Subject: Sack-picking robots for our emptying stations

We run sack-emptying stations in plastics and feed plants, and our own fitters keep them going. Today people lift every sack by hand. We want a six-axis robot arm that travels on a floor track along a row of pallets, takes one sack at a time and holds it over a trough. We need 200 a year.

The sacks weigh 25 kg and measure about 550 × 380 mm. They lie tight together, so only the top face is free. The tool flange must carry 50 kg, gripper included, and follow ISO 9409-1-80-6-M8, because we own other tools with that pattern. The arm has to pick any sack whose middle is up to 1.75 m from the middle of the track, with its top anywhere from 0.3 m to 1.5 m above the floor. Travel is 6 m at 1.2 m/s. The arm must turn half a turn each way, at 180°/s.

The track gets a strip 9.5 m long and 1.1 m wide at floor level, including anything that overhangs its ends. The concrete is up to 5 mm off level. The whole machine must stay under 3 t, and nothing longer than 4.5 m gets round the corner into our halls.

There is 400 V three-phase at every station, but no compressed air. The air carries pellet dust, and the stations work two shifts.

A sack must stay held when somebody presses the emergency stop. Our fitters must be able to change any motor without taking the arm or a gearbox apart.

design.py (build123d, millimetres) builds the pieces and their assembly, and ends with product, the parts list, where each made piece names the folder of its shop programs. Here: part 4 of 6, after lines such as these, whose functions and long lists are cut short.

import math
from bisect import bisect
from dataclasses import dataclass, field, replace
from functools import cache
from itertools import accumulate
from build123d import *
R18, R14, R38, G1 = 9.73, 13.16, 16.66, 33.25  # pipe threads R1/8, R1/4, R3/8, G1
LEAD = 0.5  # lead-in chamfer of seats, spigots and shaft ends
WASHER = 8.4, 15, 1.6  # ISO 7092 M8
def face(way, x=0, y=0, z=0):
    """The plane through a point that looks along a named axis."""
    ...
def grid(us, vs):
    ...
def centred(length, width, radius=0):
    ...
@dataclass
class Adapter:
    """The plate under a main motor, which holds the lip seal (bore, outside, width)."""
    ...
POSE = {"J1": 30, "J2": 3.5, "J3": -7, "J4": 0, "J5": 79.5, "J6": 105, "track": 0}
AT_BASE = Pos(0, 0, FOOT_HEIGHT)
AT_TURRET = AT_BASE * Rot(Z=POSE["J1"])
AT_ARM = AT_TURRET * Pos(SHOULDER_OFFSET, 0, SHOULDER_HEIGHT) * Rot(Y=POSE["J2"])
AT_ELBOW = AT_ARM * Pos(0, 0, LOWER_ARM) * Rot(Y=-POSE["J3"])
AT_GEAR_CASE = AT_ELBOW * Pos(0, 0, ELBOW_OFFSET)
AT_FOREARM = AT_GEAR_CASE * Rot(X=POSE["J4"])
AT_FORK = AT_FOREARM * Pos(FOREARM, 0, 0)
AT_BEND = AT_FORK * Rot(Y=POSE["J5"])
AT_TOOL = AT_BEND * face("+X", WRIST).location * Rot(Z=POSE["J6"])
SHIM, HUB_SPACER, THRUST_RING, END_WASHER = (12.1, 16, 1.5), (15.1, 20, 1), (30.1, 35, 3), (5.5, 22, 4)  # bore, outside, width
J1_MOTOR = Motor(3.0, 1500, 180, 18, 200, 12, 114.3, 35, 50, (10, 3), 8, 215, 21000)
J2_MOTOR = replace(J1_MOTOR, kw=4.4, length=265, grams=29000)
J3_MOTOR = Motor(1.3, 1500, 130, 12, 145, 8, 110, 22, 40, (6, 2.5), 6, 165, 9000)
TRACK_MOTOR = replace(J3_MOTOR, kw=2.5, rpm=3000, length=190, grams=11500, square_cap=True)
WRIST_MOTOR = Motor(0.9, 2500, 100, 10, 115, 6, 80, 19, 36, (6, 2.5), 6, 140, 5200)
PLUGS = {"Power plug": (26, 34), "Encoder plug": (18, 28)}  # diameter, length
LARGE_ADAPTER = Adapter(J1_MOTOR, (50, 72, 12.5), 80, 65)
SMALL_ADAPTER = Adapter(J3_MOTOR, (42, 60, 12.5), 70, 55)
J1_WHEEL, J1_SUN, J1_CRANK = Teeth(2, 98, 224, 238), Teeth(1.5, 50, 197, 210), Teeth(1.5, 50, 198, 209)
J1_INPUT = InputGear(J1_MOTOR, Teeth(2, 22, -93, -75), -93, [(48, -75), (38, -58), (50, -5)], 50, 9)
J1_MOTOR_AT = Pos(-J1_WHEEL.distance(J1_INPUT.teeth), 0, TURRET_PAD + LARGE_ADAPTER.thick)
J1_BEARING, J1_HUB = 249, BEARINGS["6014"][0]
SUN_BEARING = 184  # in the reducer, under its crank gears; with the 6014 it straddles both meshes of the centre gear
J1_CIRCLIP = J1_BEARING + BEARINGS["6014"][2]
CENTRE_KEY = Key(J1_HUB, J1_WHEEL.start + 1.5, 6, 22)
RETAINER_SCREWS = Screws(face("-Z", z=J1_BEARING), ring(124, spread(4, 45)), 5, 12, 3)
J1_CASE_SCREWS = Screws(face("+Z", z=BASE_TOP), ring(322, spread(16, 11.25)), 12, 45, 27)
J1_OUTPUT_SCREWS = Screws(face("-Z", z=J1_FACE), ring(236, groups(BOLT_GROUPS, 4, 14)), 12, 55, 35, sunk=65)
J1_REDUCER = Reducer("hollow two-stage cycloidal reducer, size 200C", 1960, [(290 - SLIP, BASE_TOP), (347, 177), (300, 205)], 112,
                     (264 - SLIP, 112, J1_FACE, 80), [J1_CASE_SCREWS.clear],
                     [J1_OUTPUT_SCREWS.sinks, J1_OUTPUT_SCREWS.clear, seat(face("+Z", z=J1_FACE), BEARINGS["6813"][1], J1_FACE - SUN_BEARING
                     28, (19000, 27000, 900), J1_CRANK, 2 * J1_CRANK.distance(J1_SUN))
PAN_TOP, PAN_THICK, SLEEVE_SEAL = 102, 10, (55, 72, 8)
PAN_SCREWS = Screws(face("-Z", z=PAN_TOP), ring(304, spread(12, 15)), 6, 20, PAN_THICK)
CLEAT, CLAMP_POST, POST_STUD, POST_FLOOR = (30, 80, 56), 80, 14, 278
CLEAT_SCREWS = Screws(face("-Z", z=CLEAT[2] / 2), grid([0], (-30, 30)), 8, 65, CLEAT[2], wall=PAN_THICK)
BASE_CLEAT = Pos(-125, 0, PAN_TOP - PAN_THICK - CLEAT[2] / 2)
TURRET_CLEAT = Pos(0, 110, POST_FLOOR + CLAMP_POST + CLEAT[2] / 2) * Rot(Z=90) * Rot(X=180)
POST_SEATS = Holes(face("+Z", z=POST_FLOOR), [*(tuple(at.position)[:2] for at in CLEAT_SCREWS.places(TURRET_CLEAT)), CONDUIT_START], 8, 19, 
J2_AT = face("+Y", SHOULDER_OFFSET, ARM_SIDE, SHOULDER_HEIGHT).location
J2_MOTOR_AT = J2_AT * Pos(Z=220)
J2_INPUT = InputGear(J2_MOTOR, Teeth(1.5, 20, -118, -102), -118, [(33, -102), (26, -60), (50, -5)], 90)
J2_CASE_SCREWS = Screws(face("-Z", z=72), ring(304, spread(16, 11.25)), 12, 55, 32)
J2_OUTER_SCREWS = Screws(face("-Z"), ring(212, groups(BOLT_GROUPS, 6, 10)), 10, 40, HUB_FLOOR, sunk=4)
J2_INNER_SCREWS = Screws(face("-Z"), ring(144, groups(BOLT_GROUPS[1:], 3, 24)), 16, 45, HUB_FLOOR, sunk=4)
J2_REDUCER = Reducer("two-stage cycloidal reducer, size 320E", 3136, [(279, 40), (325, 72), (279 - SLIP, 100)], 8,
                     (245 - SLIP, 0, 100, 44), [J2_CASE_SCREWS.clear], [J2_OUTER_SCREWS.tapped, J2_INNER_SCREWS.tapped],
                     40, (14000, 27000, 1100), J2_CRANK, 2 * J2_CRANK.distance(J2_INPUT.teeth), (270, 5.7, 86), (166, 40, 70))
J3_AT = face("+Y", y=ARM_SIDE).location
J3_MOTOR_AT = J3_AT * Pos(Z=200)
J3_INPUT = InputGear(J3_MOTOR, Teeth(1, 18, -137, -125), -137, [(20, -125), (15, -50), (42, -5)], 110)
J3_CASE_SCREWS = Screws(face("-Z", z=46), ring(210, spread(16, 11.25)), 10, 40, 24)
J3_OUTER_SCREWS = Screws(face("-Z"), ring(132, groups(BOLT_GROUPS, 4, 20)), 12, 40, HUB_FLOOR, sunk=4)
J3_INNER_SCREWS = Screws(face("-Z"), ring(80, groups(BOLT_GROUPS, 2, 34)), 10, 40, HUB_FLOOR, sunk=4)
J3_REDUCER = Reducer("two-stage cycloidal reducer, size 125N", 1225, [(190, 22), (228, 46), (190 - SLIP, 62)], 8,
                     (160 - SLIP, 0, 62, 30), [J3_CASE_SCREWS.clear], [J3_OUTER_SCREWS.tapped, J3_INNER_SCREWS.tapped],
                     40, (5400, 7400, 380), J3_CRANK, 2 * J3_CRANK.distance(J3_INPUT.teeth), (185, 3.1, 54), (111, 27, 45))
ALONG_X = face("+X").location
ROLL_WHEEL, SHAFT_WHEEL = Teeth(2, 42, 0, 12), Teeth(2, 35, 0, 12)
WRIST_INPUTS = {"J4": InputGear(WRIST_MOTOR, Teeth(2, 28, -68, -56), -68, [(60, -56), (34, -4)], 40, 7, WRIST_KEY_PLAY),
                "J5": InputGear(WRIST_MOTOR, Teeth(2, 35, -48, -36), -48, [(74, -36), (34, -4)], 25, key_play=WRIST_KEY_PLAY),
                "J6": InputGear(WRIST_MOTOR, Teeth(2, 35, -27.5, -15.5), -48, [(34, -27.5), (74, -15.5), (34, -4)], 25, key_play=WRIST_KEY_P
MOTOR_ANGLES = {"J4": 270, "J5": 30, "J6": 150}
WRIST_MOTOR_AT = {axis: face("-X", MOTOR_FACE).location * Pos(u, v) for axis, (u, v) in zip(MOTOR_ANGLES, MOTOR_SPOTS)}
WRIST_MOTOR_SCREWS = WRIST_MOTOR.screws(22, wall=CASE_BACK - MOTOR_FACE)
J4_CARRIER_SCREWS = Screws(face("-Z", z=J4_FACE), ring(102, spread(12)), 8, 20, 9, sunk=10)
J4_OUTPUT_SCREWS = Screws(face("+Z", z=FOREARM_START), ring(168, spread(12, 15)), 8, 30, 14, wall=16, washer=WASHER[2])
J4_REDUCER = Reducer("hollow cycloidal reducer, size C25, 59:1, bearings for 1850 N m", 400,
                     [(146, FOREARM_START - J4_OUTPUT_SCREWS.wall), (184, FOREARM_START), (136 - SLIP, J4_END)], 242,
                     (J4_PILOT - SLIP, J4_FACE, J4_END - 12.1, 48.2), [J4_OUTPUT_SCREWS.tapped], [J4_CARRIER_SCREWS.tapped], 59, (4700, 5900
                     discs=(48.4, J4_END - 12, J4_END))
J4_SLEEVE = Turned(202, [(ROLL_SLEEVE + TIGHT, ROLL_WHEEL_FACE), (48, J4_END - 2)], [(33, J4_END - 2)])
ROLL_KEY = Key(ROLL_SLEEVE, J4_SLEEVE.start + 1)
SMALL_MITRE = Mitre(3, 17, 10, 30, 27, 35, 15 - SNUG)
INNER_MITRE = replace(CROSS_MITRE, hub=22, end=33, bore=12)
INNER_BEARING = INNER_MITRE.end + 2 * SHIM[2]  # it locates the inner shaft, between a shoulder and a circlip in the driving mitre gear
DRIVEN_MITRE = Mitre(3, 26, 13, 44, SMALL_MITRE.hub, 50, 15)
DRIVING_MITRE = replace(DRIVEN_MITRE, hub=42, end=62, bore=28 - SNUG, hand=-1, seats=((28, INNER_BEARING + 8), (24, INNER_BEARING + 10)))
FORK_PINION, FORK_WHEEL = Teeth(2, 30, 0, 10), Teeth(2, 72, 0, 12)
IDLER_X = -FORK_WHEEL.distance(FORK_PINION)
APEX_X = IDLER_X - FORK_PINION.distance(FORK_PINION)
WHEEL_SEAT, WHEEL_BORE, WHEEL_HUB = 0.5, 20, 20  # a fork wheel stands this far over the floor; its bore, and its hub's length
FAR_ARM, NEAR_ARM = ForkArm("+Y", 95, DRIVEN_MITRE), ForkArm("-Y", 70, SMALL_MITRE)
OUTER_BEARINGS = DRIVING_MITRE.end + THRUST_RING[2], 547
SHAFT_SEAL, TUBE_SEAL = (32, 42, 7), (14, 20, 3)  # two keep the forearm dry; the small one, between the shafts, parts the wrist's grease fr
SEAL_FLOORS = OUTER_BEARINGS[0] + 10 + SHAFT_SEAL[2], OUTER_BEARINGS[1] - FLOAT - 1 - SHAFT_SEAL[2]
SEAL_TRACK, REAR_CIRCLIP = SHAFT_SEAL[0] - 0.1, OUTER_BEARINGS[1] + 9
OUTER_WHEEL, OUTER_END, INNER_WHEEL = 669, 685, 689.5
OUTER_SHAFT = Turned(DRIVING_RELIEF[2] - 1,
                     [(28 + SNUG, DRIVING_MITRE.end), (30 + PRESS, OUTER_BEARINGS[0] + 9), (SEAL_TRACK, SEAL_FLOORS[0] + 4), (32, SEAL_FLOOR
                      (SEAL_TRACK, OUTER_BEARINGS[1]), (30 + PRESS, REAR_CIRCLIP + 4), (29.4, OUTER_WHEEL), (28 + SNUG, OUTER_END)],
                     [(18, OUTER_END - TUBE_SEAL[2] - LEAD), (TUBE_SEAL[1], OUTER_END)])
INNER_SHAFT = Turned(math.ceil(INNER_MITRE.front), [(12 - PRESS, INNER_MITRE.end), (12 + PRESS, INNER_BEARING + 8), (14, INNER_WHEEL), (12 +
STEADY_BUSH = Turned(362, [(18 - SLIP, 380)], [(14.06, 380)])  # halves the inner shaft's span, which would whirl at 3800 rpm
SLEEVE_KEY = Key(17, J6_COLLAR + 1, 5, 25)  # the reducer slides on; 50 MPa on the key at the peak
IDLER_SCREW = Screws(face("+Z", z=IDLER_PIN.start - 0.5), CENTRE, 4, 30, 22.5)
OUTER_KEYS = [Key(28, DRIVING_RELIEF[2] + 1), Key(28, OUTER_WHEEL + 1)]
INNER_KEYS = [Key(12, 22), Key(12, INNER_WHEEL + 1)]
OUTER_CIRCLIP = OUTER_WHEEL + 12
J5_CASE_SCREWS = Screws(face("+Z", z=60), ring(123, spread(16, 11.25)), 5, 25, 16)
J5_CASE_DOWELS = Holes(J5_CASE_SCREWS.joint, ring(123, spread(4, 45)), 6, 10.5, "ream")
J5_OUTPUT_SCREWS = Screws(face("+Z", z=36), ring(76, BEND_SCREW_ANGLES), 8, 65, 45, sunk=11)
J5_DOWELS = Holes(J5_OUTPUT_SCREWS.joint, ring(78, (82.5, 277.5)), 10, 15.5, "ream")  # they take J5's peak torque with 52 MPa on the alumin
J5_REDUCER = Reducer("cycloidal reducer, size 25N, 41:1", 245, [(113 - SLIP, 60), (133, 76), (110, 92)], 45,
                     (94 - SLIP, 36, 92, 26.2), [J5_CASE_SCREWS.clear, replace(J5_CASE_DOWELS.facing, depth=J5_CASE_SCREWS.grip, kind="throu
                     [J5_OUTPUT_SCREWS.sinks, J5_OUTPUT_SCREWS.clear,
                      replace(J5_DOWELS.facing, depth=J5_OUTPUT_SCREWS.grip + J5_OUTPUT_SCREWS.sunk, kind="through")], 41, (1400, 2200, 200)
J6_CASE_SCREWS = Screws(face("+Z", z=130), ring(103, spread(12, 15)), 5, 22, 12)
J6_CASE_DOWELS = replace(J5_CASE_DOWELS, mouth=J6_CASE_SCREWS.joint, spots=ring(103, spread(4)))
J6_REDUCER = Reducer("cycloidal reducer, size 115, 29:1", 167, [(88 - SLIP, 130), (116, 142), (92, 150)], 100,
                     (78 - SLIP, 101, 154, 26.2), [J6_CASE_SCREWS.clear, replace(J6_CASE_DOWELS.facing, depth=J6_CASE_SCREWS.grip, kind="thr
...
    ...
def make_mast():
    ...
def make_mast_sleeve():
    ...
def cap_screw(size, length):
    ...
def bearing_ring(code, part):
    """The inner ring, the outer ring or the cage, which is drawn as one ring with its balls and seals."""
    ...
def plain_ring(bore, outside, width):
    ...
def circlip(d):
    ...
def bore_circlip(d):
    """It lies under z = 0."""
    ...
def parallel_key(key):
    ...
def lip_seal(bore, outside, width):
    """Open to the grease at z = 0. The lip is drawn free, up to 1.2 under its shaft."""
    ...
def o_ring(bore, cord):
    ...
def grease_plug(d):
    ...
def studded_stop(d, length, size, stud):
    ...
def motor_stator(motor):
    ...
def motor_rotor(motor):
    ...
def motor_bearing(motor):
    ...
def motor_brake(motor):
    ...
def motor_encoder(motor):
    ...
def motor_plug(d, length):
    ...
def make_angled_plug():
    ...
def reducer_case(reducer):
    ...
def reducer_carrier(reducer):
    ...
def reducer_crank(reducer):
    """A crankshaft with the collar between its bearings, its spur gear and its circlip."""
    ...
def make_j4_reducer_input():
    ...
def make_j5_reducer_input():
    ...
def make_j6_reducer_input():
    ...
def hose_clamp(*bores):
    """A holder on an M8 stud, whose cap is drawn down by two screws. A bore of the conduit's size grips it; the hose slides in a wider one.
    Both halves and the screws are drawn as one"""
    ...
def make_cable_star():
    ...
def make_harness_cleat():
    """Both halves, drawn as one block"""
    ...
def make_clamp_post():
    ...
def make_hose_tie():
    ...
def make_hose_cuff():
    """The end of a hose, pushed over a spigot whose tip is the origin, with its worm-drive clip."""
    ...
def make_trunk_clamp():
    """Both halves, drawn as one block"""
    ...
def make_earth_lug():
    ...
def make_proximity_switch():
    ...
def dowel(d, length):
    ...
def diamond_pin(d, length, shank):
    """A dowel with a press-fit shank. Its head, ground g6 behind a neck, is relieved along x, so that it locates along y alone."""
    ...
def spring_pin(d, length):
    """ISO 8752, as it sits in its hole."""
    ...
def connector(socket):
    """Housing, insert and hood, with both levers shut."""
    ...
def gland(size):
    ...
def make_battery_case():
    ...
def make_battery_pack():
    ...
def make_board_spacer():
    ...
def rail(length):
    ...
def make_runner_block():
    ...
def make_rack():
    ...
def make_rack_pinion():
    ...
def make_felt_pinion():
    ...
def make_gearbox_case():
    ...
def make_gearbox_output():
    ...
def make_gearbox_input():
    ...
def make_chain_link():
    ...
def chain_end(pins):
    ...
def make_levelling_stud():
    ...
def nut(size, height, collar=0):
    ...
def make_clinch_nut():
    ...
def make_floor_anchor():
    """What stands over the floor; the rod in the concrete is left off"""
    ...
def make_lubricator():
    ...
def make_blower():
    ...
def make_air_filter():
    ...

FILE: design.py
def make_reversing_valve():
    """Ports: -x to the head, +x to the blower's inlet, -y from its outlet, +y to the open air through the silencer."""
    with BuildPart() as valve:
        prism(centred(84, 76, 8), Plane.XY, -140)
        rod(50, -200, -140)
        for way in "+X", "-X", "+Y", "-Y":
            rod(38, 30, 75, face(way, z=-PORT_DROP))
        rod(50, 55, 150, face("+Y", z=-PORT_DROP))
        rod(32, -75, 75, face("+X", z=-PORT_DROP), Mode.SUBTRACT)
        rod(31, -75, 150, face("+Y", z=-PORT_DROP), Mode.SUBTRACT)
        cut(HANGER_SCREWS.tapped)
    return valve.part


# ================================================================ where the drive trains lie

SHOULDER, ELBOW = AT_TURRET * J2_AT, AT_ELBOW * J3_AT
SHOULDER_OUT, ELBOW_OUT = AT_ARM * ARM_J2, AT_ARM * ARM_J3
FAR, NEAR = (AT_FORK * arm.plane(0).location for arm in (FAR_ARM, NEAR_ARM))
BEND_FAR, BEND_NEAR = (AT_BEND * arm.plane(0).location for arm in (FAR_ARM, NEAR_ARM))
FAR_APEX, NEAR_APEX = FAR * Pos(X=APEX_X), NEAR * Pos(X=APEX_X)
FAR_IDLER, NEAR_IDLER = FAR * Pos(IDLER_X, 0, FAR_ARM.floor), NEAR * Pos(IDLER_X, 0, NEAR_ARM.floor)
OUTER_TURN, INNER_TURN = 180 / DRIVING_MITRE.count, 180 + 3 * 360 / SMALL_MITRE.count
OUTER, INNER = (AT_FORK * face("-X", APEX_X).location * Rot(Z=angle) for angle in (OUTER_TURN, INNER_TURN))
TWIST = AT_BEND * ALONG_X * Rot(Z=-POSE["J5"])
ROLL, NOSE = AT_GEAR_CASE * ALONG_X, AT_BEND * ALONG_X
J6_SHAFTS = {"J6 pinion": NEAR_APEX, "J6 cross shaft": NEAR, "J6 input": TWIST}
SLIDING_MITRES = {"inner shaft": (INNER_MITRE, INNER), "J5 pinion": (DRIVEN_MITRE, FAR_APEX)}
IN_PANEL = AT_BASE * PANEL_AT
BASE_SOCKETS, SUPPLY_SOCKETS = [IN_PANEL * place for _, place in PANEL_SOCKETS], [SUPPLY_AT * place for _, place in BOX_SOCKETS]
MOTOR_OF = {"track": TRACK_MOTOR, "J1": J1_MOTOR, "J2": J2_MOTOR, "J3": J3_MOTOR, **dict.fromkeys(WRIST_INPUTS, WRIST_MOTOR)}
MOUNT = {"track": TRACK_MOTOR_AT, "J1": AT_TURRET * J1_MOTOR_AT, "J2": AT_TURRET * J2_MOTOR_AT, "J3": AT_ELBOW * J3_MOTOR_AT,
         **{axis: AT_GEAR_CASE * place for axis, place in WRIST_MOTOR_AT.items()}}
SOCKET_TURN = {"track": 90, "J1": 270, "J2": 180, "J3": 270, "J4": 0, "J5": 0, "J6": 270}
WHEEL_TURN = {"J4": (ROLL_WHEEL, 0), "J5": (SHAFT_WHEEL, OUTER_TURN), "J6": (SHAFT_WHEEL, INNER_TURN)}
ROTOR_TURN = {"J1": J1_INPUT.teeth.meshed(J1_WHEEL, 0, 180),
              **{axis: gear.teeth.meshed(*WHEEL_TURN[axis], MOTOR_ANGLES[axis]) for axis, gear in WRIST_INPUTS.items()}}
STATOR = {axis: place * Rot(Z=SOCKET_TURN[axis]) for axis, place in MOUNT.items()}
ROTOR = {axis: place * Rot(Z=ROTOR_TURN.get(axis, 0)) for axis, place in MOUNT.items()}
J1_PLUG = STATOR["J1"] * MOTOR_OF["J1"].sockets[0].location * Rot(Z=-30)
STRAIGHT_PLUGS = {axis: STATOR[axis] * motor.sockets[0].location for axis, motor in MOTOR_OF.items() if axis != "J1"}
PINION_TURN = -(DRIVE_AT.position.X - SPLICE_X) / RACK_PITCH * 360 / PINION.count
PINION_AT = DRIVE_AT * Rot(Z=PINION_TURN)
ARM_CLAMPS = [place * Pos(Z=CONDUIT_STRIP.t) for place in CLAMP_THREADS.places(AT_ARM)] + HUB_CLAMP.places(AT_ARM)
TURRET_CLAMPS = [place * Rot(Z=angle) for place, angle in zip(GUIDE_CLAMPS.places(AT_TURRET), (230, 285))]
ELBOW_CLAMPS = [place * Rot(Z=90) for place in HARNESS_CLAMPS.places(AT_ELBOW)]
STAR_AT = ELBOW_CLAMPS[1] * face("+Y", z=CLAMP_RISE).location * Rot(Z=180)  # its collar lies toward the conduit's end
START_CLAMP, DECK_CLAMP = (place * Pos(Z=CLAMP_POST) * Rot(Z=angle) for place, angle in ((POST_SEATS.places(AT_TURRET)[2], 115), (DECK_POST.places()[0], 180)))
CLEATS = {"carriage": AT_BASE * BASE_CLEAT, "turret": AT_TURRET * TURRET_CLEAT}
BLOWER_ELBOW = BLOWER_OUTLET.places(BLOWER_AT)[0] * Rot(Z=30)
ELBOW_SPIGOT = face("-X", -60, 0, 27).location * Rot(Z=-90)
AT_HOSE_ELBOW = HOSE_PORT.places(AT_TOOL)[0]
HOSE_CLAMP = STRIP_CLAMP.places(AT_ARM)[0] * Rot(Z=-10)
EARTHS = [SIDES[0] * BEAM_EARTHS[1], SIDES[2] * BEAM_EARTHS[0], CARRIAGE_EARTH, AT_BASE * BASE_EARTH]
SPIGOTS = [*(at * face(way, z=-PORT_DROP).offset(reach).location for at, reach, ways in (
    (FILTER_AT, 105, ("-X", "+X")), (VALVE_AT, 75, ("-X", "+X", "-Y"))) for way in ways),
           BLOWER_AT * face("+X", 255, -82, 62).location * Rot(Z=180), BLOWER_ELBOW * ELBOW_SPIGOT]

PORTS = [("carriage", AT_BASE, BASE_PORTS), ("turret", AT_TURRET, TURRET_PORTS), ("lower arm", AT_ARM, ARM_PORTS), ("elbow", AT_ELBOW, ELBOW_PORTS),
         ("forearm", AT_FOREARM, FOREARM_PORTS), ("forearm", AT_FORK, FORK_PORTS), ("wrist", AT_BEND, BEND_PORTS), ("flange", AT_TOOL, FLANGE_PORTS)]
STOPS = [*J1_STOP.places(AT_TURRET), *J3_STOP.places(AT_ELBOW), *J2_STOP.places(AT_ARM)]

COPIES = []  # (copy, piece, body, tag, place)
SCREW_SIZES, DOWEL_SIZES = {}, {}


def put(name, piece, body, *places, tag=""):
    """Copies of a piece at these places, noted under their body (or one body each)."""
    for owner, place in zip([body] * len(places) if isinstance(body, str) else body, places):
        COPIES.append((f"{name}-{len(named(name)) + 1}", name, owner, tag or owner, place))
    return [Compound.cast(piece.wrapped.Moved(place.wrapped)) for place in places]


def screws(name, pattern, body, *frames, tag=""):
    SCREW_SIZES[name] = f"ISO4762 M{pattern.size}x{pattern.length}"
    return put(name, cap_screw(pattern.size, pattern.length), body, *pattern.places(*frames), tag=tag)


def named(*names):
    """The copies of these pieces; "Piece/tag" gives only those with that tag or body."""
    return [copy for name in names for copy, piece, _, tag, _ in COPIES if name in (copy, piece, f"{piece}/{tag}")]


def washers(pattern, frame):
    """Where the washers of a pattern of screws lie."""
    return pattern.clear.places(frame)


def dowels(name, holes, length, sunk, body, *frames):
    """Pins that stand so deep in their holes."""
    DOWEL_SIZES[name] = f"ISO2338 {holes.d}x{length}"
    return put(name, dowel(holes.d, length), body, *(place for frame in frames for place in sunk_in(holes, sunk, frame)))


def sunk_in(holes, depth, frame):
    """Where pins start that stand so deep in their holes."""
    return [place * Pos(Z=-depth) for place in holes.places(frame)]


def relieved_to(spot, holes, depth, frame):
    """The place of a diamond pin in the last of the holes, with its relief toward the spot that locates first."""
    u, v = holes.spots[-1]
    return sunk_in(holes, depth, frame)[-1] * Rot(Z=math.degrees(math.atan2(v - spot[1], u - spot[0])))


def behind(holes, frame=Location()):
    """Where nuts stand on the far side of through holes."""
    return [place * Pos(Z=-holes.depth) * Rot(X=180) for place in holes.places(frame)]


def plugs_of(size):
    found = [(body, hole.places(frame)[0]) for body, frame, holes in PORTS for hole in holes.values() if hole.d == size]
    return [body for body, _ in found], *(place for _, place in found)


def glands(size):
    return put(f"Gland M{size}", gland(size), "bed", *(thread.places(SUPPLY_AT)[0] for thread in BOX_GLANDS.values() if thread.d == size))


def wrist_motors(places):
    return [places[axis] for axis in WRIST_INPUTS]


def cranks(axis):
    return [f"{axis} crank {k}" for k in (1, 2, 3)]


MOTOR_BODY = {"track": "carriage", "J1": "turret", "J2": "turret", "J3": "elbow", **dict.fromkeys(WRIST_INPUTS, "elbow")}
LINKS = [f"chain {k}" for k in range(1, len(link_angles()) + 1)]

# Ball bearings by what they carry: the body of the inner ring, that of the outer ring, and the place.
RACES = {
    "6014": {"centre": ("J1 centre gear", "turret", AT_TURRET * Pos(Z=J1_BEARING))},
    "6813": {"centre": ("J1 centre gear", "turret", AT_TURRET * Pos(Z=SUN_BEARING))},
    "6817": {"trunnion": ("wrist", "forearm", NEAR * Pos(Z=TRUNNION_BEARING))},
    "6906": {end: ("outer shaft", "forearm", OUTER * Pos(Z=z)) for end, z in zip(("front", "rear"), OUTER_BEARINGS)},
    **{code: {"J5 pinion": ("J5 pinion", "forearm", FAR_APEX * Pos(Z=FAR_ARM.bearings[k])),
              "J6 pinion": ("J6 pinion", "forearm", NEAR_APEX * Pos(Z=NEAR_ARM.bearings[k])),
              "J6 cross shaft": ("J6 cross shaft", "wrist", NEAR * Pos(Z=NEAR_ARM.bearings[k])),
              "J6 input": ("J6 input", "wrist", TWIST * Pos(Z=NEAR_ARM.bearings[k]))} for k, code in enumerate(("6002", "6003"))},
    "6001": {"front": ("inner shaft", "outer shaft", INNER * Pos(Z=INNER_BEARING)),
             "rear": ("inner shaft", "elbow", INNER * Pos(Z=INNER_SHAFT.end - 8)),
             "J5 idler": ("forearm", "J5 idler", FAR_IDLER * Pos(Z=3)), "J6 idler": ("forearm", "J6 idler", NEAR_IDLER * Pos(Z=3))},
}
# The trains of J5 and J6 pass through the axes before them, so some of their shafts also turn by a share of those axes.
# Each share is a hinge of its own, and the ball cage of the shaft's bearing is the body between the two hinges.
CAGES = {("6001", "J6 idler"): "J6 idler by J5", ("6002", "J6 pinion"): "J6 pinion by J5", ("6001", "front"): "inner shaft by J5"}
MOTOR_CAGES = ["elbow", "elbow", "J5 rotor by J4", "elbow", "J6 rotor by J4", "J6 rotor by J5"]


def rings(code, part):
    piece = bearing_ring(code, part)
    return [copy for tag, (inner, outer, place) in RACES[code].items() for copy in put(
        f"Bearing {code} {part}", piece, {"inner": inner, "cage": CAGES.get((code, tag), outer), "outer": outer}[part], place, tag=tag)]


if __name__ == "__main__":
    assembly = Compound(children=[
        *put("Bed beam", make_bed_beam(), "bed", *(side * BEAM_AT for side in SIDES)),  # Bed beam
        *put("Rail seat", make_rail_seat(), "bed", *SEATS),  # Rail seat
        *put("Cross member", make_cross_member(), "bed", *CROSSES),  # Cross member
        *put("Bed foot", make_bed_foot(), "bed", *FEET),  # Bed foot
        *put("Foot gusset", make_foot_gusset(), "bed", *(foot * Pos(X=x) for foot in FEET for x in (-72, 72))),  # Foot gusset
        *put("Floor plate", make_floor_plate(), "bed", *FEET),  # Floor plate
        *put("Floor anchor", make_floor_anchor(), "bed", *(place for foot in FEET for place in ANCHOR_HOLES.places(foot))),  # Floor anchor
        *put("Levelling stud", make_levelling_stud(), "bed", *(foot * Pos(0, LEVELLER_Y, STUD_LENGTH) for foot in FEET)),  # Levelling stud
        *put("Levelling nut", nut(20, 10), "bed", *(foot * Pos(0, LEVELLER_Y, FOOT_Z - 10) for foot in FEET)),  # Levelling nut
        *put("Foot nut", nut(20, 18), "bed", *(foot * Pos(0, LEVELLER_Y, FOOT_Z + BED_FOOT.t) for foot in FEET)),  # Foot nut
        *put("Splice plate", make_splice_plate(), "bed", *SPLICES),  # Splice plate
        *put("Nut plate", make_nut_plate(), "bed", *SPLICES),  # Nut plate
        *screws("Splice screw", SPLICE_SCREWS, "bed", *SPLICES),  # Splice screw
        *dowels("Splice dowel", SPLICE_DOWELS, 30, 30, "bed", *SPLICES),  # Splice dowel
        *put("Chain tray", make_chain_tray(), "bed", *SECTIONS),  # Chain tray
        *put("Clinch nut", make_clinch_nut(), "bed", *(place for holes in CLINCH_HOLES for place in behind(holes))),  # Clinch nut
        *screws("Tray screw", TRAY_SCREWS, "bed", *SECTIONS),  # Tray screw
        *put("Rail", rail(LONG_RAIL), "bed", *ENDS),  # Rail
        *put("End rail", rail(SHORT_RAIL), "bed", *END_RAILS),  # End rail
        *screws("Rail screw", rail_screws(LONG_RAIL + 2 * SHORT_RAIL), "bed", *ENDS),  # Rail screw
        *put("Rack", make_rack(), "bed", *RACKS),  # Rack
        *screws("Rack screw", rack_screws(RACK_LENGTH), "bed", *RACKS),  # Rack screw
        *put("Switch cam", make_switch_cam(), "bed", *CAMS),  # Switch cam
        *screws("Cam screw", CAM_SCREWS, "bed", *CAMS),  # Cam screw
        *put("Side cover", make_side_cover(), "bed", *COVERS),  # Side cover
        *screws("Side cover screw", COVER_SCREWS, "bed", *COVERS),  # Side cover screw
        *put("Cover strap", make_cover_strap(), "bed", *SEAMS),  # Cover strap
        *screws("Strap screw", STRAP_SCREWS, "bed", *SEAMS),  # Strap screw
        *put("End plate", make_end_plate(), "bed", *ENDS),  # End plate
        *screws("End plate screw", END_SCREWS, "bed", *ENDS),  # End plate screw
        *put("Stop block", make_stop_block(), "bed", *STOP_BLOCKS),  # Stop block
        *screws("Stop block screw", STOP_SCREWS, "bed", *STOP_BLOCKS),  # Stop block screw
        *put("Buffer", studded_stop(*BUFFER), "bed", *(place for block in STOP_BLOCKS for place in BUFFER_THREADS.places(block))),  # Buffer
        *put("Supply box", make_supply_box(), "bed", SUPPLY_AT),  # Supply box
        *put("Supply bracket", make_supply_bracket(), "bed", *BOX_ENDS),  # Supply bracket
        *screws("Supply bracket screw", SUPPLY_SCREWS, "bed", *BOX_ENDS),  # Supply bracket screw
        *put("Power inlet", connector(LARGE_INLET), "bed", SUPPLY_SOCKETS[0]),  # Power inlet
        *put("Small inlet", connector(SMALL_INLET), "bed", *SUPPLY_SOCKETS[1:]),  # Small inlet
        *glands(32),  # Gland M32
        *glands(20),  # Gland M20
        *glands(16),  # Gland M16
        *glands(12),  # Gland M12
        *put("Chain anchor", chain_end(pins=True), "bed", Pos(CHAIN_START)),  # Chain anchor
        *put("Chain link", make_chain_link(), LINKS, *(Pos(pin) * Rot(Y=-angle) for pin, angle in zip(CHAIN_PINS, link_angles()))),  # Chain link
        *put("Chain driver", chain_end(pins=False), "carriage", Pos(CHAIN_END)),  # Chain driver
        *screws("Chain screw", CHAIN_SCREWS, "bed", Pos(CHAIN_START)),  # Chain screw
        *screws("Chain screw", CHAIN_SCREWS, "carriage", Pos(CHAIN_END)),  # Chain screw
        *put("Runner block", make_runner_block(), "carriage", *BLOCKS),  # Runner block
        *screws("Block screw", BLOCK_SCREWS, "carriage", *BLOCKS),  # Block screw
        *put("Carriage plate", make_carriage_plate(), "carriage", Location()),  # Carriage plate
        *put("Riser", make_riser(), "carriage", face("+X", z=CARRIAGE_TOP + RISER.length / 2).location * Rot(Z=90) * Rot(X=90)),  # Riser
        *put("Riser top", make_riser_top(), "carriage", Location()),  # Riser top
        *put("Chain bracket", make_chain_bracket(), "carriage", Location()),  # Chain bracket
        *screws("Bracket screw", BRACKET_SCREWS, "carriage"),  # Bracket screw
        *put("Trunk clamp", make_trunk_clamp(), ["bed"] + 3 * ["carriage"], BED_CLAMP, *CARRIAGE_CLAMPS),  # Trunk clamp
        *screws("Trunk clamp screw", TRUNK_SCREW, ["bed"] + 3 * ["carriage"], BED_CLAMP, *CARRIAGE_CLAMPS),  # Trunk clamp screw
        *put("Earth lug", make_earth_lug(), 2 * ["bed"] + 2 * ["carriage"], *EARTHS),  # Earth lug
        *screws("Earth screw", EARTH_SCREW, 2 * ["bed"] + 2 * ["carriage"], *EARTHS),  # Earth screw
        *put("Lubricator", make_lubricator(), "carriage", OILER_AT),  # Lubricator
        *screws("Lubricator screw", OILER_SCREWS, "carriage", OILER_AT),  # Lubricator screw
        *put("Felt axle", turned(FELT_AXLE), "carriage", FELT_AT),  # Felt axle
        *put("Felt pinion", make_felt_pinion(), "felt pinion", FELT_AT * Rot(Z=FELT.meshed(PINION, PINION_TURN, FELT_ANGLE))),  # Felt pinion
        *put("Proximity switch", make_proximity_switch(), "carriage", *TRACK_SWITCH.places(), *J1_SWITCH.places(AT_BASE)),  # Proximity switch
        *put("Gearbox case", make_gearbox_case(), "carriage", DRIVE_AT),  # Gearbox case
        *put("Gearbox output", make_gearbox_output(), "track pinion", PINION_AT),  # Gearbox output
        *put("Gearbox input", make_gearbox_input(), "track rotor", ROTOR["track"]),  # Gearbox input
        *screws("Gearbox screw", GEARBOX_SCREWS, "carriage", DRIVE_AT),  # Gearbox screw
        *put("Rack pinion", make_rack_pinion(), "track pinion", PINION_AT),  # Rack pinion
        *put("Pinion washer", plain_ring(13, 37, PINION_SCREW.grip), "track pinion", PINION_AT * PINION_SCREW.joint.location),  # Pinion washer
        *screws("Pinion screw", PINION_SCREW, "track pinion", PINION_AT),  # Pinion screw
        *put("Track stator", motor_stator(TRACK_MOTOR), "carriage", STATOR["track"]),  # Track stator
        *put("Track brake", motor_brake(TRACK_MOTOR), "carriage", STATOR["track"]),  # Track brake
        *put("Track encoder", motor_encoder(TRACK_MOTOR), "carriage", STATOR["track"]),  # Track encoder
        *put("Track rotor", motor_rotor(TRACK_MOTOR), "track rotor", ROTOR["track"]),  # Track rotor
        *screws("Track motor screw", TRACK_MOTOR_SCREWS, "carriage", MOUNT["track"]),  # Track motor screw
        *put("Stand rail", make_stand_rail(), "carriage", *(Pos(LEG_XS[0] - 20 + STAND_RAIL.length / 2, y, CARRIAGE_TOP + 20) for y in STAND_YS)),  # Stand rail
        *put("Stand leg", make_stand_leg(), "carriage", *(Pos(x, y, DECK_Z - STAND_LEG.length / 2) * Rot(Y=90) for x, y in grid(LEG_XS, STAND_YS))),  # Stand leg
        *put("Blower deck", make_blower_deck(), "carriage", Location()),  # Blower deck
        *put("Blower pedestal", make_blower_pedestal(), "carriage", Location()),  # Blower pedestal
        *put("Blower", make_blower(), "carriage", BLOWER_AT),  # Blower
        *screws("Blower screw", BLOWER_SCREWS, "carriage", BLOWER_AT),  # Blower screw
        *put("Blower nut", nut(10, 8.4, 3), "carriage", *behind(BLOWER_HOLES)),  # Blower nut
        *put("Air filter", make_air_filter(), "carriage", FILTER_AT),  # Air filter
        *put("Reversing valve", make_reversing_valve(), "carriage", VALVE_AT),  # Reversing valve
        *screws("Hanger screw", HANGER_SCREWS, "carriage", FILTER_AT, VALVE_AT),  # Hanger screw
        *put("Hose cuff", make_hose_cuff(), "carriage", *SPIGOTS),  # Hose cuff
        *put("Hose cuff", make_hose_cuff(), "flange", AT_HOSE_ELBOW * ELBOW_SPIGOT),  # Hose cuff
        *put("Mast foot", make_mast_foot(), "carriage", MAST_AT),  # Mast foot
        *put("Mast", make_mast(), "carriage", MAST_AT * Pos(Z=MAST_FOOT.t + MAST.length / 2) * Rot(Y=90)),  # Mast
        *put("Mast sleeve", make_mast_sleeve(), "carriage", SLEEVE_AT),  # Mast sleeve
        *put("Edge bush", turned(EDGE_BUSH), "carriage", *(SLEEVE_AT * face(end).offset(MAST_SLEEVE.length / 2).location for end in ("-X", "+X")), tag="mast"),  # Edge bush
        *put("Edge bush", turned(EDGE_BUSH), "carriage", *GREASE_WAY.places()),  # Edge bush
        *screws("Mast screw", MAST_SCREWS, "carriage", MAST_AT),  # Mast screw
        *put("Base", make_base(), "carriage", AT_BASE),  # Base
        *screws("Foot screw", FOOT_SCREWS, "carriage", AT_BASE),  # Foot screw
        *dowels("Foot dowel", FOOT_DOWELS.facing, 40, 20, "carriage", AT_BASE),  # Foot dowel
        *put("Stop dog", make_stop_dog(), "stop dog", AT_BASE * DOG_AT),  # Stop dog
        *put("Dog bush", turned(DOG_BUSH), "stop dog", AT_BASE * DOG_AT),  # Dog bush
        *dowels("Dog pin", DOG_PIN, 60, 61, "carriage", AT_BASE),  # Dog pin
        *put("Connector panel", make_connector_panel(), "carriage", IN_PANEL),  # Connector panel
        *put("Panel gasket", make_panel_gasket(), "carriage", IN_PANEL),  # Panel gasket
        *screws("Panel screw", PANEL_SCREWS, "carriage", AT_BASE),  # Panel screw
        *put("Power connector", connector(LARGE_SOCKET), "carriage", BASE_SOCKETS[0]),  # Power connector
        *put("Base connector", connector(SMALL_SOCKET), "carriage", BASE_SOCKETS[1]),  # Base connector
        *screws("Connector screw", LARGE_SOCKET.screws, "bed", SUPPLY_SOCKETS[0]),  # Connector screw
        *screws("Connector screw", SMALL_SOCKET.screws, "bed", *SUPPLY_SOCKETS[1:]),  # Connector screw
        *screws("Connector screw", LARGE_SOCKET.screws, "carriage", BASE_SOCKETS[0]),  # Connector screw
        *screws("Connector screw", SMALL_SOCKET.screws, "carriage", BASE_SOCKETS[1]),  # Connector screw
        *put("Battery case", make_battery_case(), "carriage", CASE_AT),  # Battery case
        *screws("Battery case screw", CASE_SCREWS, "carriage", CASE_AT),  # Battery case screw
        *put("Battery pack", make_battery_pack(), "carriage", *(IN_PANEL * place for place in BATTERY_PLACES)),  # Battery pack
        *screws("Battery screw", BATTERY_SCREWS, "carriage", *(IN_PANEL * place for place in BATTERY_PLACES)),  # Battery screw
        *put("Board spacer", make_board_spacer(), "carriage", *SPACER_THREADS.places(IN_PANEL)),  # Board spacer
        *put("Encoder board", make_encoder_board(), "carriage", IN_PANEL * BOARD_AT),  # Encoder board
        *screws("Board screw", BOARD_SCREWS, "carriage", IN_PANEL * BOARD_AT),  # Board screw
        *put("J1 reducer case", reducer_case(J1_REDUCER), "carriage", AT_BASE),  # J1 reducer case
        *put("J1 reducer carrier", reducer_carrier(J1_REDUCER), "turret", AT_TURRET),  # J1 reducer carrier
        *put("J1 reducer crank", reducer_crank(J1_REDUCER), cranks("J1"), *J1_REDUCER.crank_places(AT_TURRET, J1_SUN)),  # J1 reducer crank
        *screws("J1 case screw", J1_CASE_SCREWS, "carriage", AT_BASE),  # J1 case screw
        *screws("J1 output screw", J1_OUTPUT_SCREWS, "turret", AT_TURRET),  # J1 output screw
        *put("Turret", make_turret(), "turret", AT_TURRET),  # Turret
        *put("Centre gear", make_centre_gear(), "J1 centre gear", AT_TURRET),  # Centre gear
        *put("Centre wheel", make_centre_wheel(), "J1 centre gear", AT_TURRET),  # Centre wheel
        *put("Centre key", parallel_key(CENTRE_KEY), "J1 centre gear", CENTRE_KEY.on(AT_TURRET)),  # Centre key
        *put("Circlip 70", circlip(J1_HUB), "J1 centre gear", AT_TURRET * Pos(Z=J1_CIRCLIP)),  # Circlip 70
        *put("Bearing retainer", make_bearing_retainer(), "turret", AT_TURRET),  # Bearing retainer
        *screws("Retainer screw", RETAINER_SCREWS, "turret", AT_TURRET),  # Retainer screw
        *put("Cable sleeve", make_cable_sleeve(), "turret", AT_TURRET),  # Cable sleeve
        *put("Grease pan", make_grease_pan(), "carriage", AT_BASE),  # Grease pan
        *screws("Pan screw", PAN_SCREWS, "carriage", AT_BASE),  # Pan screw
        *put("Sleeve seal", lip_seal(*SLEEVE_SEAL), "carriage", AT_BASE * PAN_SCREWS.joint.location),  # Sleeve seal
        *put("Harness cleat", make_harness_cleat(), CLEATS, *CLEATS.values()),  # Harness cleat
        *screws("Cleat screw", CLEAT_SCREWS, "carriage", CLEATS["carriage"]),  # Cleat screw
        *screws("Cleat screw", CLEAT_SCREWS, "turret", CLEATS["turret"]),  # Cleat screw
        *put("Clamp post", make_clamp_post(), 3 * ["turret"] + ["carriage"], *POST_SEATS.places(AT_TURRET), *DECK_POST.places()),  # Clamp post
        *put("Large adapter", make_large_adapter(), "turret", MOUNT["J1"], MOUNT["J2"]),  # Large adapter
        *screws("Adapter screw", LARGE_ADAPTER.screws, "turret", MOUNT["J1"], tag="J1"),  # Adapter screw
        *screws("Adapter screw", LARGE_ADAPTER.screws, "turret", MOUNT["J2"], tag="J2"),  # Adapter screw
        *put("Large lip seal", lip_seal(*LARGE_ADAPTER.seal), "turret", *(MOUNT[axis] * Pos(Z=-Adapter.seal_floor) for axis in ("J1", "J2"))),  # Large lip seal
        *put("J1 stator", motor_stator(J1_MOTOR), "turret", STATOR["J1"]),  # J1 stator
        *put("J1 brake", motor_brake(J1_MOTOR), "turret", STATOR["J1"]),  # J1 brake
        *put("J1 encoder", motor_encoder(J1_MOTOR), "turret", STATOR["J1"]),  # J1 encoder
        *put("J1 rotor", motor_rotor(J1_MOTOR), "J1 rotor", ROTOR["J1"]),  # J1 rotor
        *put("J1 input gear", make_j1_input_gear(), "J1 rotor", ROTOR["J1"]),  # J1 input gear
        *screws("J1 gear screw", J1_INPUT.screw, "J1 rotor", ROTOR["J1"]),  # J1 gear screw
        *screws("J1 motor screw", LARGE_ADAPTER.motor_screws, "turret", MOUNT["J1"]),  # J1 motor screw
        *put("Transport pad", make_transport_pad(), "turret", *(AT_TURRET * place for place in TRANSPORT_AT)),  # Transport pad
        *screws("Transport screw", TRANSPORT_SCREWS, "turret", *(AT_TURRET * place for place in TRANSPORT_AT)),  # Transport screw
        *put("Cable guide", make_cable_guide(), "turret", AT_TURRET),  # Cable guide
        *screws("Guide screw", GUIDE_SCREWS, "turret", AT_TURRET),  # Guide screw

        *put("Stop post", turned(STOP_POST), ["turret", "elbow", "lower arm"], *STOPS),  # Stop post
        *put("Stop buffer", turned(STOP_BUFFER), ["turret", "elbow", "lower arm"], *STOPS),  # Stop buffer
        *put("J2 stator", motor_stator(J2_MOTOR), "turret", STATOR["J2"]),  # J2 stator
        *put("J2 brake", motor_brake(J2_MOTOR), "turret", STATOR["J2"]),  # J2 brake
        *put("J2 encoder", motor_encoder(J2_MOTOR), "turret", STATOR["J2"]),  # J2 encoder
        *put("J2 rotor", motor_rotor(J2_MOTOR), "J2 rotor", ROTOR["J2"]),  # J2 rotor
        *put("J2 input gear", make_j2_input_gear(), "J2 rotor", ROTOR["J2"]),  # J2 input gear
        *screws("J2 gear screw", J2_INPUT.screw, "J2 rotor", ROTOR["J2"]),  # J2 gear screw
        *screws("J2 motor screw", LARGE_ADAPTER.motor_screws, "turret", MOUNT["J2"]),  # J2 motor screw
        *put("J2 reducer case", reducer_case(J2_REDUCER), "turret", SHOULDER),  # J2 reducer case
        *put("J2 reducer carrier", reducer_carrier(J2_REDUCER), "lower arm", SHOULDER_OUT),  # J2 reducer carrier
        *put("J2 reducer crank", reducer_crank(J2_REDUCER), cranks("J2"), *J2_REDUCER.crank_places(SHOULDER_OUT, J2_INPUT.teeth, -POSE["J2"])),  # J2 reducer crank
        *put("J2 O-ring", o_ring(*J2_REDUCER.o_ring[:2]), "turret", SHOULDER * Pos(Z=J2_REDUCER.o_ring[2])),  # J2 O-ring
        *screws("J2 case screw", J2_CASE_SCREWS, "turret", SHOULDER),  # J2 case screw
        *put("Lower arm", make_lower_arm(), "lower arm", AT_ARM),  # Lower arm
        *screws("J2 outer screw", J2_OUTER_SCREWS, "lower arm", SHOULDER_OUT),  # J2 outer screw
        *screws("J2 inner screw", J2_INNER_SCREWS, "lower arm", SHOULDER_OUT),  # J2 inner screw
        *screws("J3 outer screw", J3_OUTER_SCREWS, "lower arm", ELBOW_OUT),  # J3 outer screw
        *screws("J3 inner screw", J3_INNER_SCREWS, "lower arm", ELBOW_OUT),  # J3 inner screw
        *put("Hub cover", make_hub_cover(), "lower arm", AT_ARM),  # Hub cover
        *screws("Hub cover screw", HUB_COVER_SCREWS, "lower arm", AT_ARM),  # Hub cover screw
        *put("Conduit strip", make_conduit_strip(), "lower arm", AT_ARM),  # Conduit strip
        *put("Conduit clamp", hose_clamp(HOSE), "turret", *TURRET_CLAMPS, START_CLAMP),  # Conduit clamp
        *put("Conduit clamp", hose_clamp(HOSE), ["lower arm", "elbow", "elbow", "carriage"], ARM_CLAMPS[0], *ELBOW_CLAMPS, DECK_CLAMP),  # Conduit clamp
        *put("Hose guide", hose_clamp(HOSE + 2), "lower arm", HOSE_CLAMP),  # Hose guide
        *put("Twin clamp", hose_clamp(HOSE, HOSE + 2), "lower arm", *ARM_CLAMPS[1:]),  # Twin clamp
        *put("Cable star", make_cable_star(), "elbow", STAR_AT),  # Cable star
        *put("Hose tie", make_hose_tie(), "carriage", TIE_AT),  # Hose tie
        *put("Clamp nut", nut(8, 6.8, 2.4), "turret", *behind(GUIDE_CLAMPS, AT_TURRET)),  # Clamp nut
        *put("Clamp nut", nut(8, 6.8, 2.4), "lower arm", *behind(STRIP_CLAMP, AT_ARM), *behind(HUB_CLAMP, AT_ARM)),  # Clamp nut
        *put("J3 reducer case", reducer_case(J3_REDUCER), "elbow", ELBOW),  # J3 reducer case
        *put("J3 reducer carrier", reducer_carrier(J3_REDUCER), "lower arm", ELBOW_OUT),  # J3 reducer carrier
        *put("J3 reducer crank", reducer_crank(J3_REDUCER), cranks("J3"), *J3_REDUCER.crank_places(ELBOW_OUT, J3_INPUT.teeth, -POSE["J3"])),  # J3 reducer crank
        *put("J3 O-ring", o_ring(*J3_REDUCER.o_ring[:2]), "elbow", ELBOW * Pos(Z=J3_REDUCER.o_ring[2])),  # J3 O-ring
        *screws("J3 case screw", J3_CASE_SCREWS, "elbow", ELBOW),  # J3 case screw
        *put("Elbow housing", make_elbow_housing(), "elbow", AT_ELBOW),  # Elbow housing
        *screws("Equipment screw", EQUIPMENT_SCREWS, "elbow", AT_ELBOW),  # Equipment screw
        *put("Small adapter", make_small_adapter(), "elbow", MOUNT["J3"]),  # Small adapter
        *screws("Adapter screw", SMALL_ADAPTER.screws, "elbow", MOUNT["J3"], tag="J3"),  # Adapter screw
        *put("Small lip seal", lip_seal(*SMALL_ADAPTER.seal), "elbow", MOUNT["J3"] * Pos(Z=-Adapter.seal_floor)),  # Small lip seal
        *put("J3 stator", motor_stator(J3_MOTOR), "elbow", STATOR["J3"]),  # J3 stator
        *put("J3 brake", motor_brake(J3_MOTOR), "elbow", STATOR["J3"]),  # J3 brake
        *put("J3 encoder", motor_encoder(J3_MOTOR), "elbow", STATOR["J3"]),  # J3 encoder
        *put("J3 rotor", motor_rotor(J3_MOTOR), "J3 rotor", ROTOR["J3"]),  # J3 rotor
        *put("J3 input gear", make_j3_input_gear(), "J3 rotor", ROTOR["J3"]),  # J3 input gear
        *screws("J3 gear screw", J3_INPUT.screw, "J3 rotor", ROTOR["J3"]),  # J3 gear screw
        *screws("J3 motor screw", SMALL_ADAPTER.motor_screws, "elbow", MOUNT["J3"]),  # J3 motor screw
        *put("Motor plate", make_motor_plate(), "elbow", AT_GEAR_CASE),  # Motor plate
        *screws("Motor plate screw", MOTOR_PLATE_SCREWS, "elbow", AT_GEAR_CASE),  # Motor plate screw
        *dowels("Plate dowel", replace(PLATE_DOWELS, spots=PLATE_DOWELS.spots[:1]), 20, 10, "elbow", AT_GEAR_CASE),  # Plate dowel
        *put("Diamond pin", diamond_pin(PLATE_DOWELS.d, 20, 10), "elbow", relieved_to(PLATE_DOWELS.spots[0], PLATE_DOWELS, 10, AT_GEAR_CASE)),  # Diamond pin
        *put("Motor guard", make_motor_guard(), "elbow", AT_GEAR_CASE),  # Motor guard
        *screws("Guard screw", GUARD_SCREWS, "elbow", AT_GEAR_CASE),  # Guard screw
        *put("Wrist stator", motor_stator(WRIST_MOTOR), "elbow", *wrist_motors(STATOR)),  # Wrist stator
        *put("Wrist brake", motor_brake(WRIST_MOTOR), "elbow", *wrist_motors(STATOR)),  # Wrist brake
        *put("Wrist encoder", motor_encoder(WRIST_MOTOR), "elbow", *wrist_motors(STATOR)),  # Wrist encoder
        *put("Wrist rotor", motor_rotor(WRIST_MOTOR), ["J4 rotor", "J5 rotor", "J6 rotor"], *wrist_motors(ROTOR)),  # Wrist rotor
        *put("Wrist motor bearing", motor_bearing(WRIST_MOTOR), MOTOR_CAGES, *(at * Pos(Z=z) for at in wrist_motors(MOUNT) for z in WRIST_MOTOR.bearings)),  # Wrist motor bearing
        *screws("Wrist motor screw", WRIST_MOTOR_SCREWS, "elbow", *wrist_motors(MOUNT)),  # Wrist motor screw
        *put("J4 input gear", make_j4_input_gear(), "J4 rotor", ROTOR["J4"]),  # J4 input gear
        *put("J5 input gear", make_j5_input_gear(), "J5 rotor", ROTOR["J5"]),  # J5 input gear
        *put("J6 input gear", make_j6_input_gear(), "J6 rotor", ROTOR["J6"]),  # J6 input gear
        *screws("J4 gear screw", WRIST_INPUTS["J4"].screw, "J4 rotor", ROTOR["J4"]),  # J4 gear screw
        *screws("J5 gear screw", WRIST_INPUTS["J5"].screw, "J5 rotor", ROTOR["J5"]),  # J5 gear screw
        *screws("J6 gear screw", WRIST_INPUTS["J6"].screw, "J6 rotor", ROTOR["J6"]),  # J6 gear screw
        *put("Power plug", motor_plug(*PLUGS["Power plug"]), [MOTOR_BODY[axis] for axis in STRAIGHT_PLUGS], *STRAIGHT_PLUGS.values()),  # Power plug
        *put("Angled plug", make_angled_plug(), "turret", J1_PLUG),  # Angled plug
        *put("Encoder plug", motor_plug(*PLUGS["Encoder plug"]), MOTOR_BODY.values(), *(STATOR[a] * m.sockets[1].location for a, m in MOTOR_OF.items())),  # Encoder plug
        *put("J4 reducer carrier", reducer_carrier(J4_REDUCER), "elbow", ROLL),  # J4 reducer carrier
        *put("J4 reducer case", reducer_case(J4_REDUCER), "forearm", AT_FOREARM * ALONG_X),  # J4 reducer case
        *put("J4 reducer input", make_j4_reducer_input(), "J4 input", ROLL),  # J4 reducer input
        *screws("J4 carrier screw", J4_CARRIER_SCREWS, "elbow", ROLL),  # J4 carrier screw
        *screws("J4 output screw", J4_OUTPUT_SCREWS, "forearm", AT_FOREARM * ALONG_X),  # J4 output screw
        *put("Flange washer", plain_ring(*WASHER), "forearm", *washers(J4_OUTPUT_SCREWS, AT_FOREARM * ALONG_X), tag="root"),  # Flange washer
        *put("Roll wheel", make_roll_wheel(), "J4 input", ROLL * Pos(Z=J4_SLEEVE.start)),  # Roll wheel
        *put("Key", parallel_key(ROLL_KEY), "J4 input", ROLL_KEY.on(ROLL)),  # Key
        *put("Forearm", make_forearm(), "forearm", AT_FOREARM),  # Forearm
        *put("Outer shaft", make_outer_shaft(), "outer shaft", OUTER),  # Outer shaft
        *put("Key", parallel_key(OUTER_KEYS[0]), "outer shaft", OUTER_KEYS[0].on(OUTER)),  # Key
        *put("Key", parallel_key(OUTER_KEYS[1]), "outer shaft", OUTER_KEYS[1].on(OUTER), tag="rear"),  # Key
        *put("Thrust ring", plain_ring(*THRUST_RING), "outer shaft", OUTER * Pos(Z=DRIVING_MITRE.end)),  # Thrust ring
        *put("Outer shaft wheel", make_outer_shaft_wheel(), "outer shaft", OUTER * Pos(Z=OUTER_WHEEL)),  # Outer shaft wheel
        *put("Circlip 28", circlip(28), "outer shaft", OUTER * Pos(Z=OUTER_CIRCLIP + 0.05)),  # Circlip 28
        *put("Steady bush", turned(STEADY_BUSH), "outer shaft", OUTER),  # Steady bush
        *put("Circlip 30", circlip(30), "outer shaft", OUTER * Pos(Z=REAR_CIRCLIP)),  # Circlip 30
        *put("Bore circlip 47", bore_circlip(47), "forearm", OUTER * Pos(Z=OUTER_BEARINGS[0])),  # Bore circlip 47
        *put("Bore circlip 28", bore_circlip(28), "outer shaft", OUTER * Pos(Z=INNER_BEARING)),  # Bore circlip 28
        *put("Shaft seal", lip_seal(*SHAFT_SEAL), "forearm", *(OUTER * face(end, z=z).offset(-SHAFT_SEAL[2]).location for end, z in zip(("+Z", "-Z"), SEAL_FLOORS))),  # Shaft seal
        *put("Tube seal", lip_seal(*TUBE_SEAL), "outer shaft", OUTER * Pos(Z=OUTER_SHAFT.inside[0][1])),  # Tube seal
        *put("Driving mitre gear", make_driving_mitre_gear(), "outer shaft", OUTER),  # Driving mitre gear
        *put("Inner shaft", make_inner_shaft(), "inner shaft", INNER),  # Inner shaft
        *put("Key", parallel_key(INNER_KEYS[0]), "inner shaft", INNER_KEYS[0].on(INNER)),  # Key
        *put("Key", parallel_key(INNER_KEYS[1]), "inner shaft", INNER_KEYS[1].on(INNER), tag="rear"),  # Key
        *put("Inner shaft wheel", make_inner_shaft_wheel(), "inner shaft", INNER * Pos(Z=INNER_WHEEL)),  # Inner shaft wheel
        *put("Inner mitre gear", make_inner_mitre_gear(), "inner shaft", INNER),  # Inner mitre gear
        *put("Shim", plain_ring(*SHIM), "inner shaft", *(INNER * Pos(Z=INNER_MITRE.end + z) for z in (SHIM[2], 0))),  # Shim
        *put("Shim", plain_ring(*SHIM), "inner shaft", INNER * Pos(Z=INNER_WHEEL + SHAFT_WHEEL.end), tag="rear"),  # Shim
        *put("End washer", plain_ring(*END_WASHER), SLIDING_MITRES, *(at * face("-Z", z=gear.front).location for gear, at in SLIDING_MITRES.values())),  # End washer
        *screws("End screw", INNER_MITRE.end_screw, "inner shaft", INNER),  # End screw
        *screws("End screw", DRIVEN_MITRE.end_screw, "J5 pinion", FAR_APEX),  # End screw
        *put("Small mitre gear", make_small_mitre_gear(), ["J6 pinion", "J6 input"], NEAR_APEX, TWIST),  # Small mitre gear
        *put("Cross mitre gear", make_cross_mitre_gear(), "J6 cross shaft", NEAR),  # Cross mitre gear
        *put("Hub spacer", plain_ring(*HUB_SPACER), J6_SHAFTS, *(at * Pos(Z=SMALL_MITRE.end) for at in J6_SHAFTS.values())),  # Hub spacer
        *put("Hub spacer", plain_ring(*HUB_SPACER), "J5 pinion", FAR_APEX * Pos(Z=DRIVEN_MITRE.end)),  # Hub spacer
        *put("Mitre key", parallel_key(NEAR_ARM.key), J6_SHAFTS, *(NEAR_ARM.key.on(at) for at in J6_SHAFTS.values())),  # Mitre key
        *put("Mitre key", parallel_key(FAR_ARM.key), "J5 pinion", FAR_ARM.key.on(FAR_APEX)),  # Mitre key
        *put("Wrist fork", make_wrist_fork(), "forearm", AT_FORK),  # Wrist fork
        *screws("Fork screw", FORK_SCREWS, "forearm", AT_FOREARM),  # Fork screw
        *put("Flange washer", plain_ring(*WASHER), "forearm", *washers(FORK_SCREWS, AT_FOREARM), tag="fork"),  # Flange washer
        *put("Driven mitre gear", make_driven_mitre_gear(), "J5 pinion", FAR_APEX),  # Driven mitre gear
        *put("J5 pinion shaft", make_j5_pinion_shaft(), "J5 pinion", FAR_APEX),  # J5 pinion shaft
        *put("J6 pinion shaft", make_j6_pinion_shaft(), "J6 pinion", NEAR_APEX),  # J6 pinion shaft
        *put("Long cartridge", make_long_cartridge(), "forearm", FAR_APEX),  # Long cartridge
        *put("Short cartridge", make_short_cartridge(), ["forearm", "wrist"], NEAR_APEX, NOSE),  # Short cartridge
        *put("Mesh shim", make_mesh_shim(), "forearm", FAR_APEX * FAR_ARM.cartridge_screws.joint.location),  # Mesh shim
        *put("Mesh shim", make_mesh_shim(), ["forearm", "wrist"], *(at * NEAR_ARM.cartridge_screws.joint.location for at in (NEAR_APEX, NOSE))),  # Mesh shim
        *screws("Cartridge screw", FAR_ARM.cartridge_screws, "forearm", FAR_APEX, tag="J5 pinion"),  # Cartridge screw
        *screws("Cartridge screw", NEAR_ARM.cartridge_screws, "forearm", NEAR_APEX, tag="J6 pinion"),  # Cartridge screw
        *screws("Cartridge screw", NEAR_ARM.cartridge_screws, "wrist", NOSE, tag="J6 input"),  # Cartridge screw
        *put("Idler", make_idler(), ["J5 idler", "J6 idler"], *(at * Pos(Z=1) * Rot(Z=FORK_PINION.meshed(FORK_PINION, 0, 0)) for at in (FAR_IDLER, NEAR_IDLER))),  # Idler
        *put("Idler pin", make_idler_pin(), "forearm", FAR_IDLER, NEAR_IDLER),  # Idler pin
        *screws("Idler screw", IDLER_SCREW, "forearm", FAR_IDLER, NEAR_IDLER),  # Idler screw
        *put("Idler spacer", plain_ring(12.1, 16, 3), "forearm", FAR_IDLER, NEAR_IDLER),  # Idler spacer
        *put("Fork wheel", make_fork_wheel(), ["J5 input", "J6 cross shaft"], FAR * Pos(Z=FAR_ARM.floor + WHEEL_SEAT), NEAR * Pos(Z=NEAR_ARM.floor + WHEEL_SEAT)),  # Fork wheel
        *put("Wheel key", parallel_key(FAR_ARM.wheel_key), ["J5 input", "J6 cross shaft"], FAR_ARM.wheel_key.on(FAR), NEAR_ARM.wheel_key.on(NEAR)),  # Wheel key
        *put("Circlip 20", circlip(WHEEL_BORE), ["J5 input", "J6 cross shaft"], FAR * Pos(Z=FAR_ARM.circlip + 0.05), NEAR * Pos(Z=NEAR_ARM.circlip + 0.05)),  # Circlip 20
        *put("Wrist cover", make_wrist_cover(), "forearm", FAR * Pos(Z=FAR_ARM.rim), NEAR * Pos(Z=NEAR_ARM.rim)),  # Wrist cover
        *screws("Wrist cover screw", FAR_ARM.cover_screws, "forearm", AT_FORK),  # Wrist cover screw
        *screws("Wrist cover screw", NEAR_ARM.cover_screws, "forearm", AT_FORK),  # Wrist cover screw
        *put("J5 reducer case", reducer_case(J5_REDUCER), "forearm", FAR),  # J5 reducer case
        *put("J5 reducer carrier", reducer_carrier(J5_REDUCER), "wrist", BEND_FAR),  # J5 reducer carrier
        *put("J5 reducer input", make_j5_reducer_input(), "J5 input", FAR),  # J5 reducer input
        *screws("J5 case screw", J5_CASE_SCREWS, "forearm", FAR),  # J5 case screw
        *put("Case dowel", spring_pin(J5_CASE_DOWELS.d, 20), "forearm", *sunk_in(J5_CASE_DOWELS, 10, FAR)),  # Case dowel
        *screws("J5 output screw", J5_OUTPUT_SCREWS, "wrist", BEND_FAR),  # J5 output screw
        *put("J5 dowel", spring_pin(J5_DOWELS.d, 70), "wrist", *sunk_in(J5_DOWELS, 15, BEND_FAR)),  # J5 dowel
        *put("Bend housing", make_bend_housing(), "wrist", AT_BEND),  # Bend housing
        *put("Trunnion", make_trunnion(), "wrist", BEND_NEAR),  # Trunnion
        *put("Trunnion seal", lip_seal(*TRUNNION_SEAL), "forearm", NEAR * face("-Z", z=TRUNNION_BEARING - LEAD).location),  # Trunnion seal
        *screws("Trunnion screw", TRUNNION_SCREWS, "wrist", BEND_NEAR),  # Trunnion screw
        *put("Bevel shaft", make_bevel_shaft(), "J6 cross shaft", NEAR),  # Bevel shaft
        *put("J6 input shaft", make_j6_input_shaft(), "J6 input", TWIST),  # J6 input shaft
        *put("Sleeve key", parallel_key(SLEEVE_KEY), "J6 input", SLEEVE_KEY.on(TWIST)),  # Sleeve key
        *put("J6 reducer case", reducer_case(J6_REDUCER), "wrist", NOSE),  # J6 reducer case
        *put("J6 reducer carrier", reducer_carrier(J6_REDUCER), "flange", NOSE * Rot(Z=POSE["J6"])),  # J6 reducer carrier
        *put("J6 reducer input", make_j6_reducer_input(), "J6 input", TWIST),  # J6 reducer input
        *screws("J6 case screw", J6_CASE_SCREWS, "wrist", NOSE),  # J6 case screw
        *put("Case dowel", spring_pin(J6_CASE_DOWELS.d, 20), "wrist", *sunk_in(J6_CASE_DOWELS, 10, NOSE)),  # Case dowel
        *put("Tool flange", make_tool_flange(), "flange", AT_TOOL),  # Tool flange
        *screws("J6 output screw", FLANGE_SCREWS, "flange", AT_TOOL),  # J6 output screw
        *rings("6014", "inner"),  # Bearing 6014 inner
        *rings("6014", "cage"),  # Bearing 6014 cage
        *rings("6014", "outer"),  # Bearing 6014 outer
        *rings("6813", "inner"),  # Bearing 6813 inner
        *rings("6813", "cage"),  # Bearing 6813 cage
        *rings("6813", "outer"),  # Bearing 6813 outer
        *rings("6003", "inner"),  # Bearing 6003 inner
        *rings("6003", "cage"),  # Bearing 6003 cage
        *rings("6003", "outer"),  # Bearing 6003 outer
        *rings("6817", "inner"),  # Bearing 6817 inner
        *rings("6817", "cage"),  # Bearing 6817 cage
        *rings("6817", "outer"),  # Bearing 6817 outer
        *rings("6906", "inner"),  # Bearing 6906 inner
        *rings("6906", "cage"),  # Bearing 6906 cage
        *rings("6906", "outer"),  # Bearing 6906 outer
        *rings("6002", "inner"),  # Bearing 6002 inner
        *rings("6002", "cage"),  # Bearing 6002 cage
        *rings("6002", "outer"),  # Bearing 6002 outer
        *rings("6001", "inner"),  # Bearing 6001 inner
        *rings("6001", "cage"),  # Bearing 6001 cage
        *rings("6001", "outer"),  # Bearing 6001 outer
        *put("Small grease plug", grease_plug(R18), *plugs_of(R18)),  # Small grease plug
        *put("Middle grease plug", grease_plug(R14), *plugs_of(R14)),  # Middle grease plug
        *put("Large grease plug", grease_plug(R38), *plugs_of(R38)),  # Large grease plug
        *put("Head adapter", make_head_adapter(), "flange", AT_TOOL),  # Head adapter
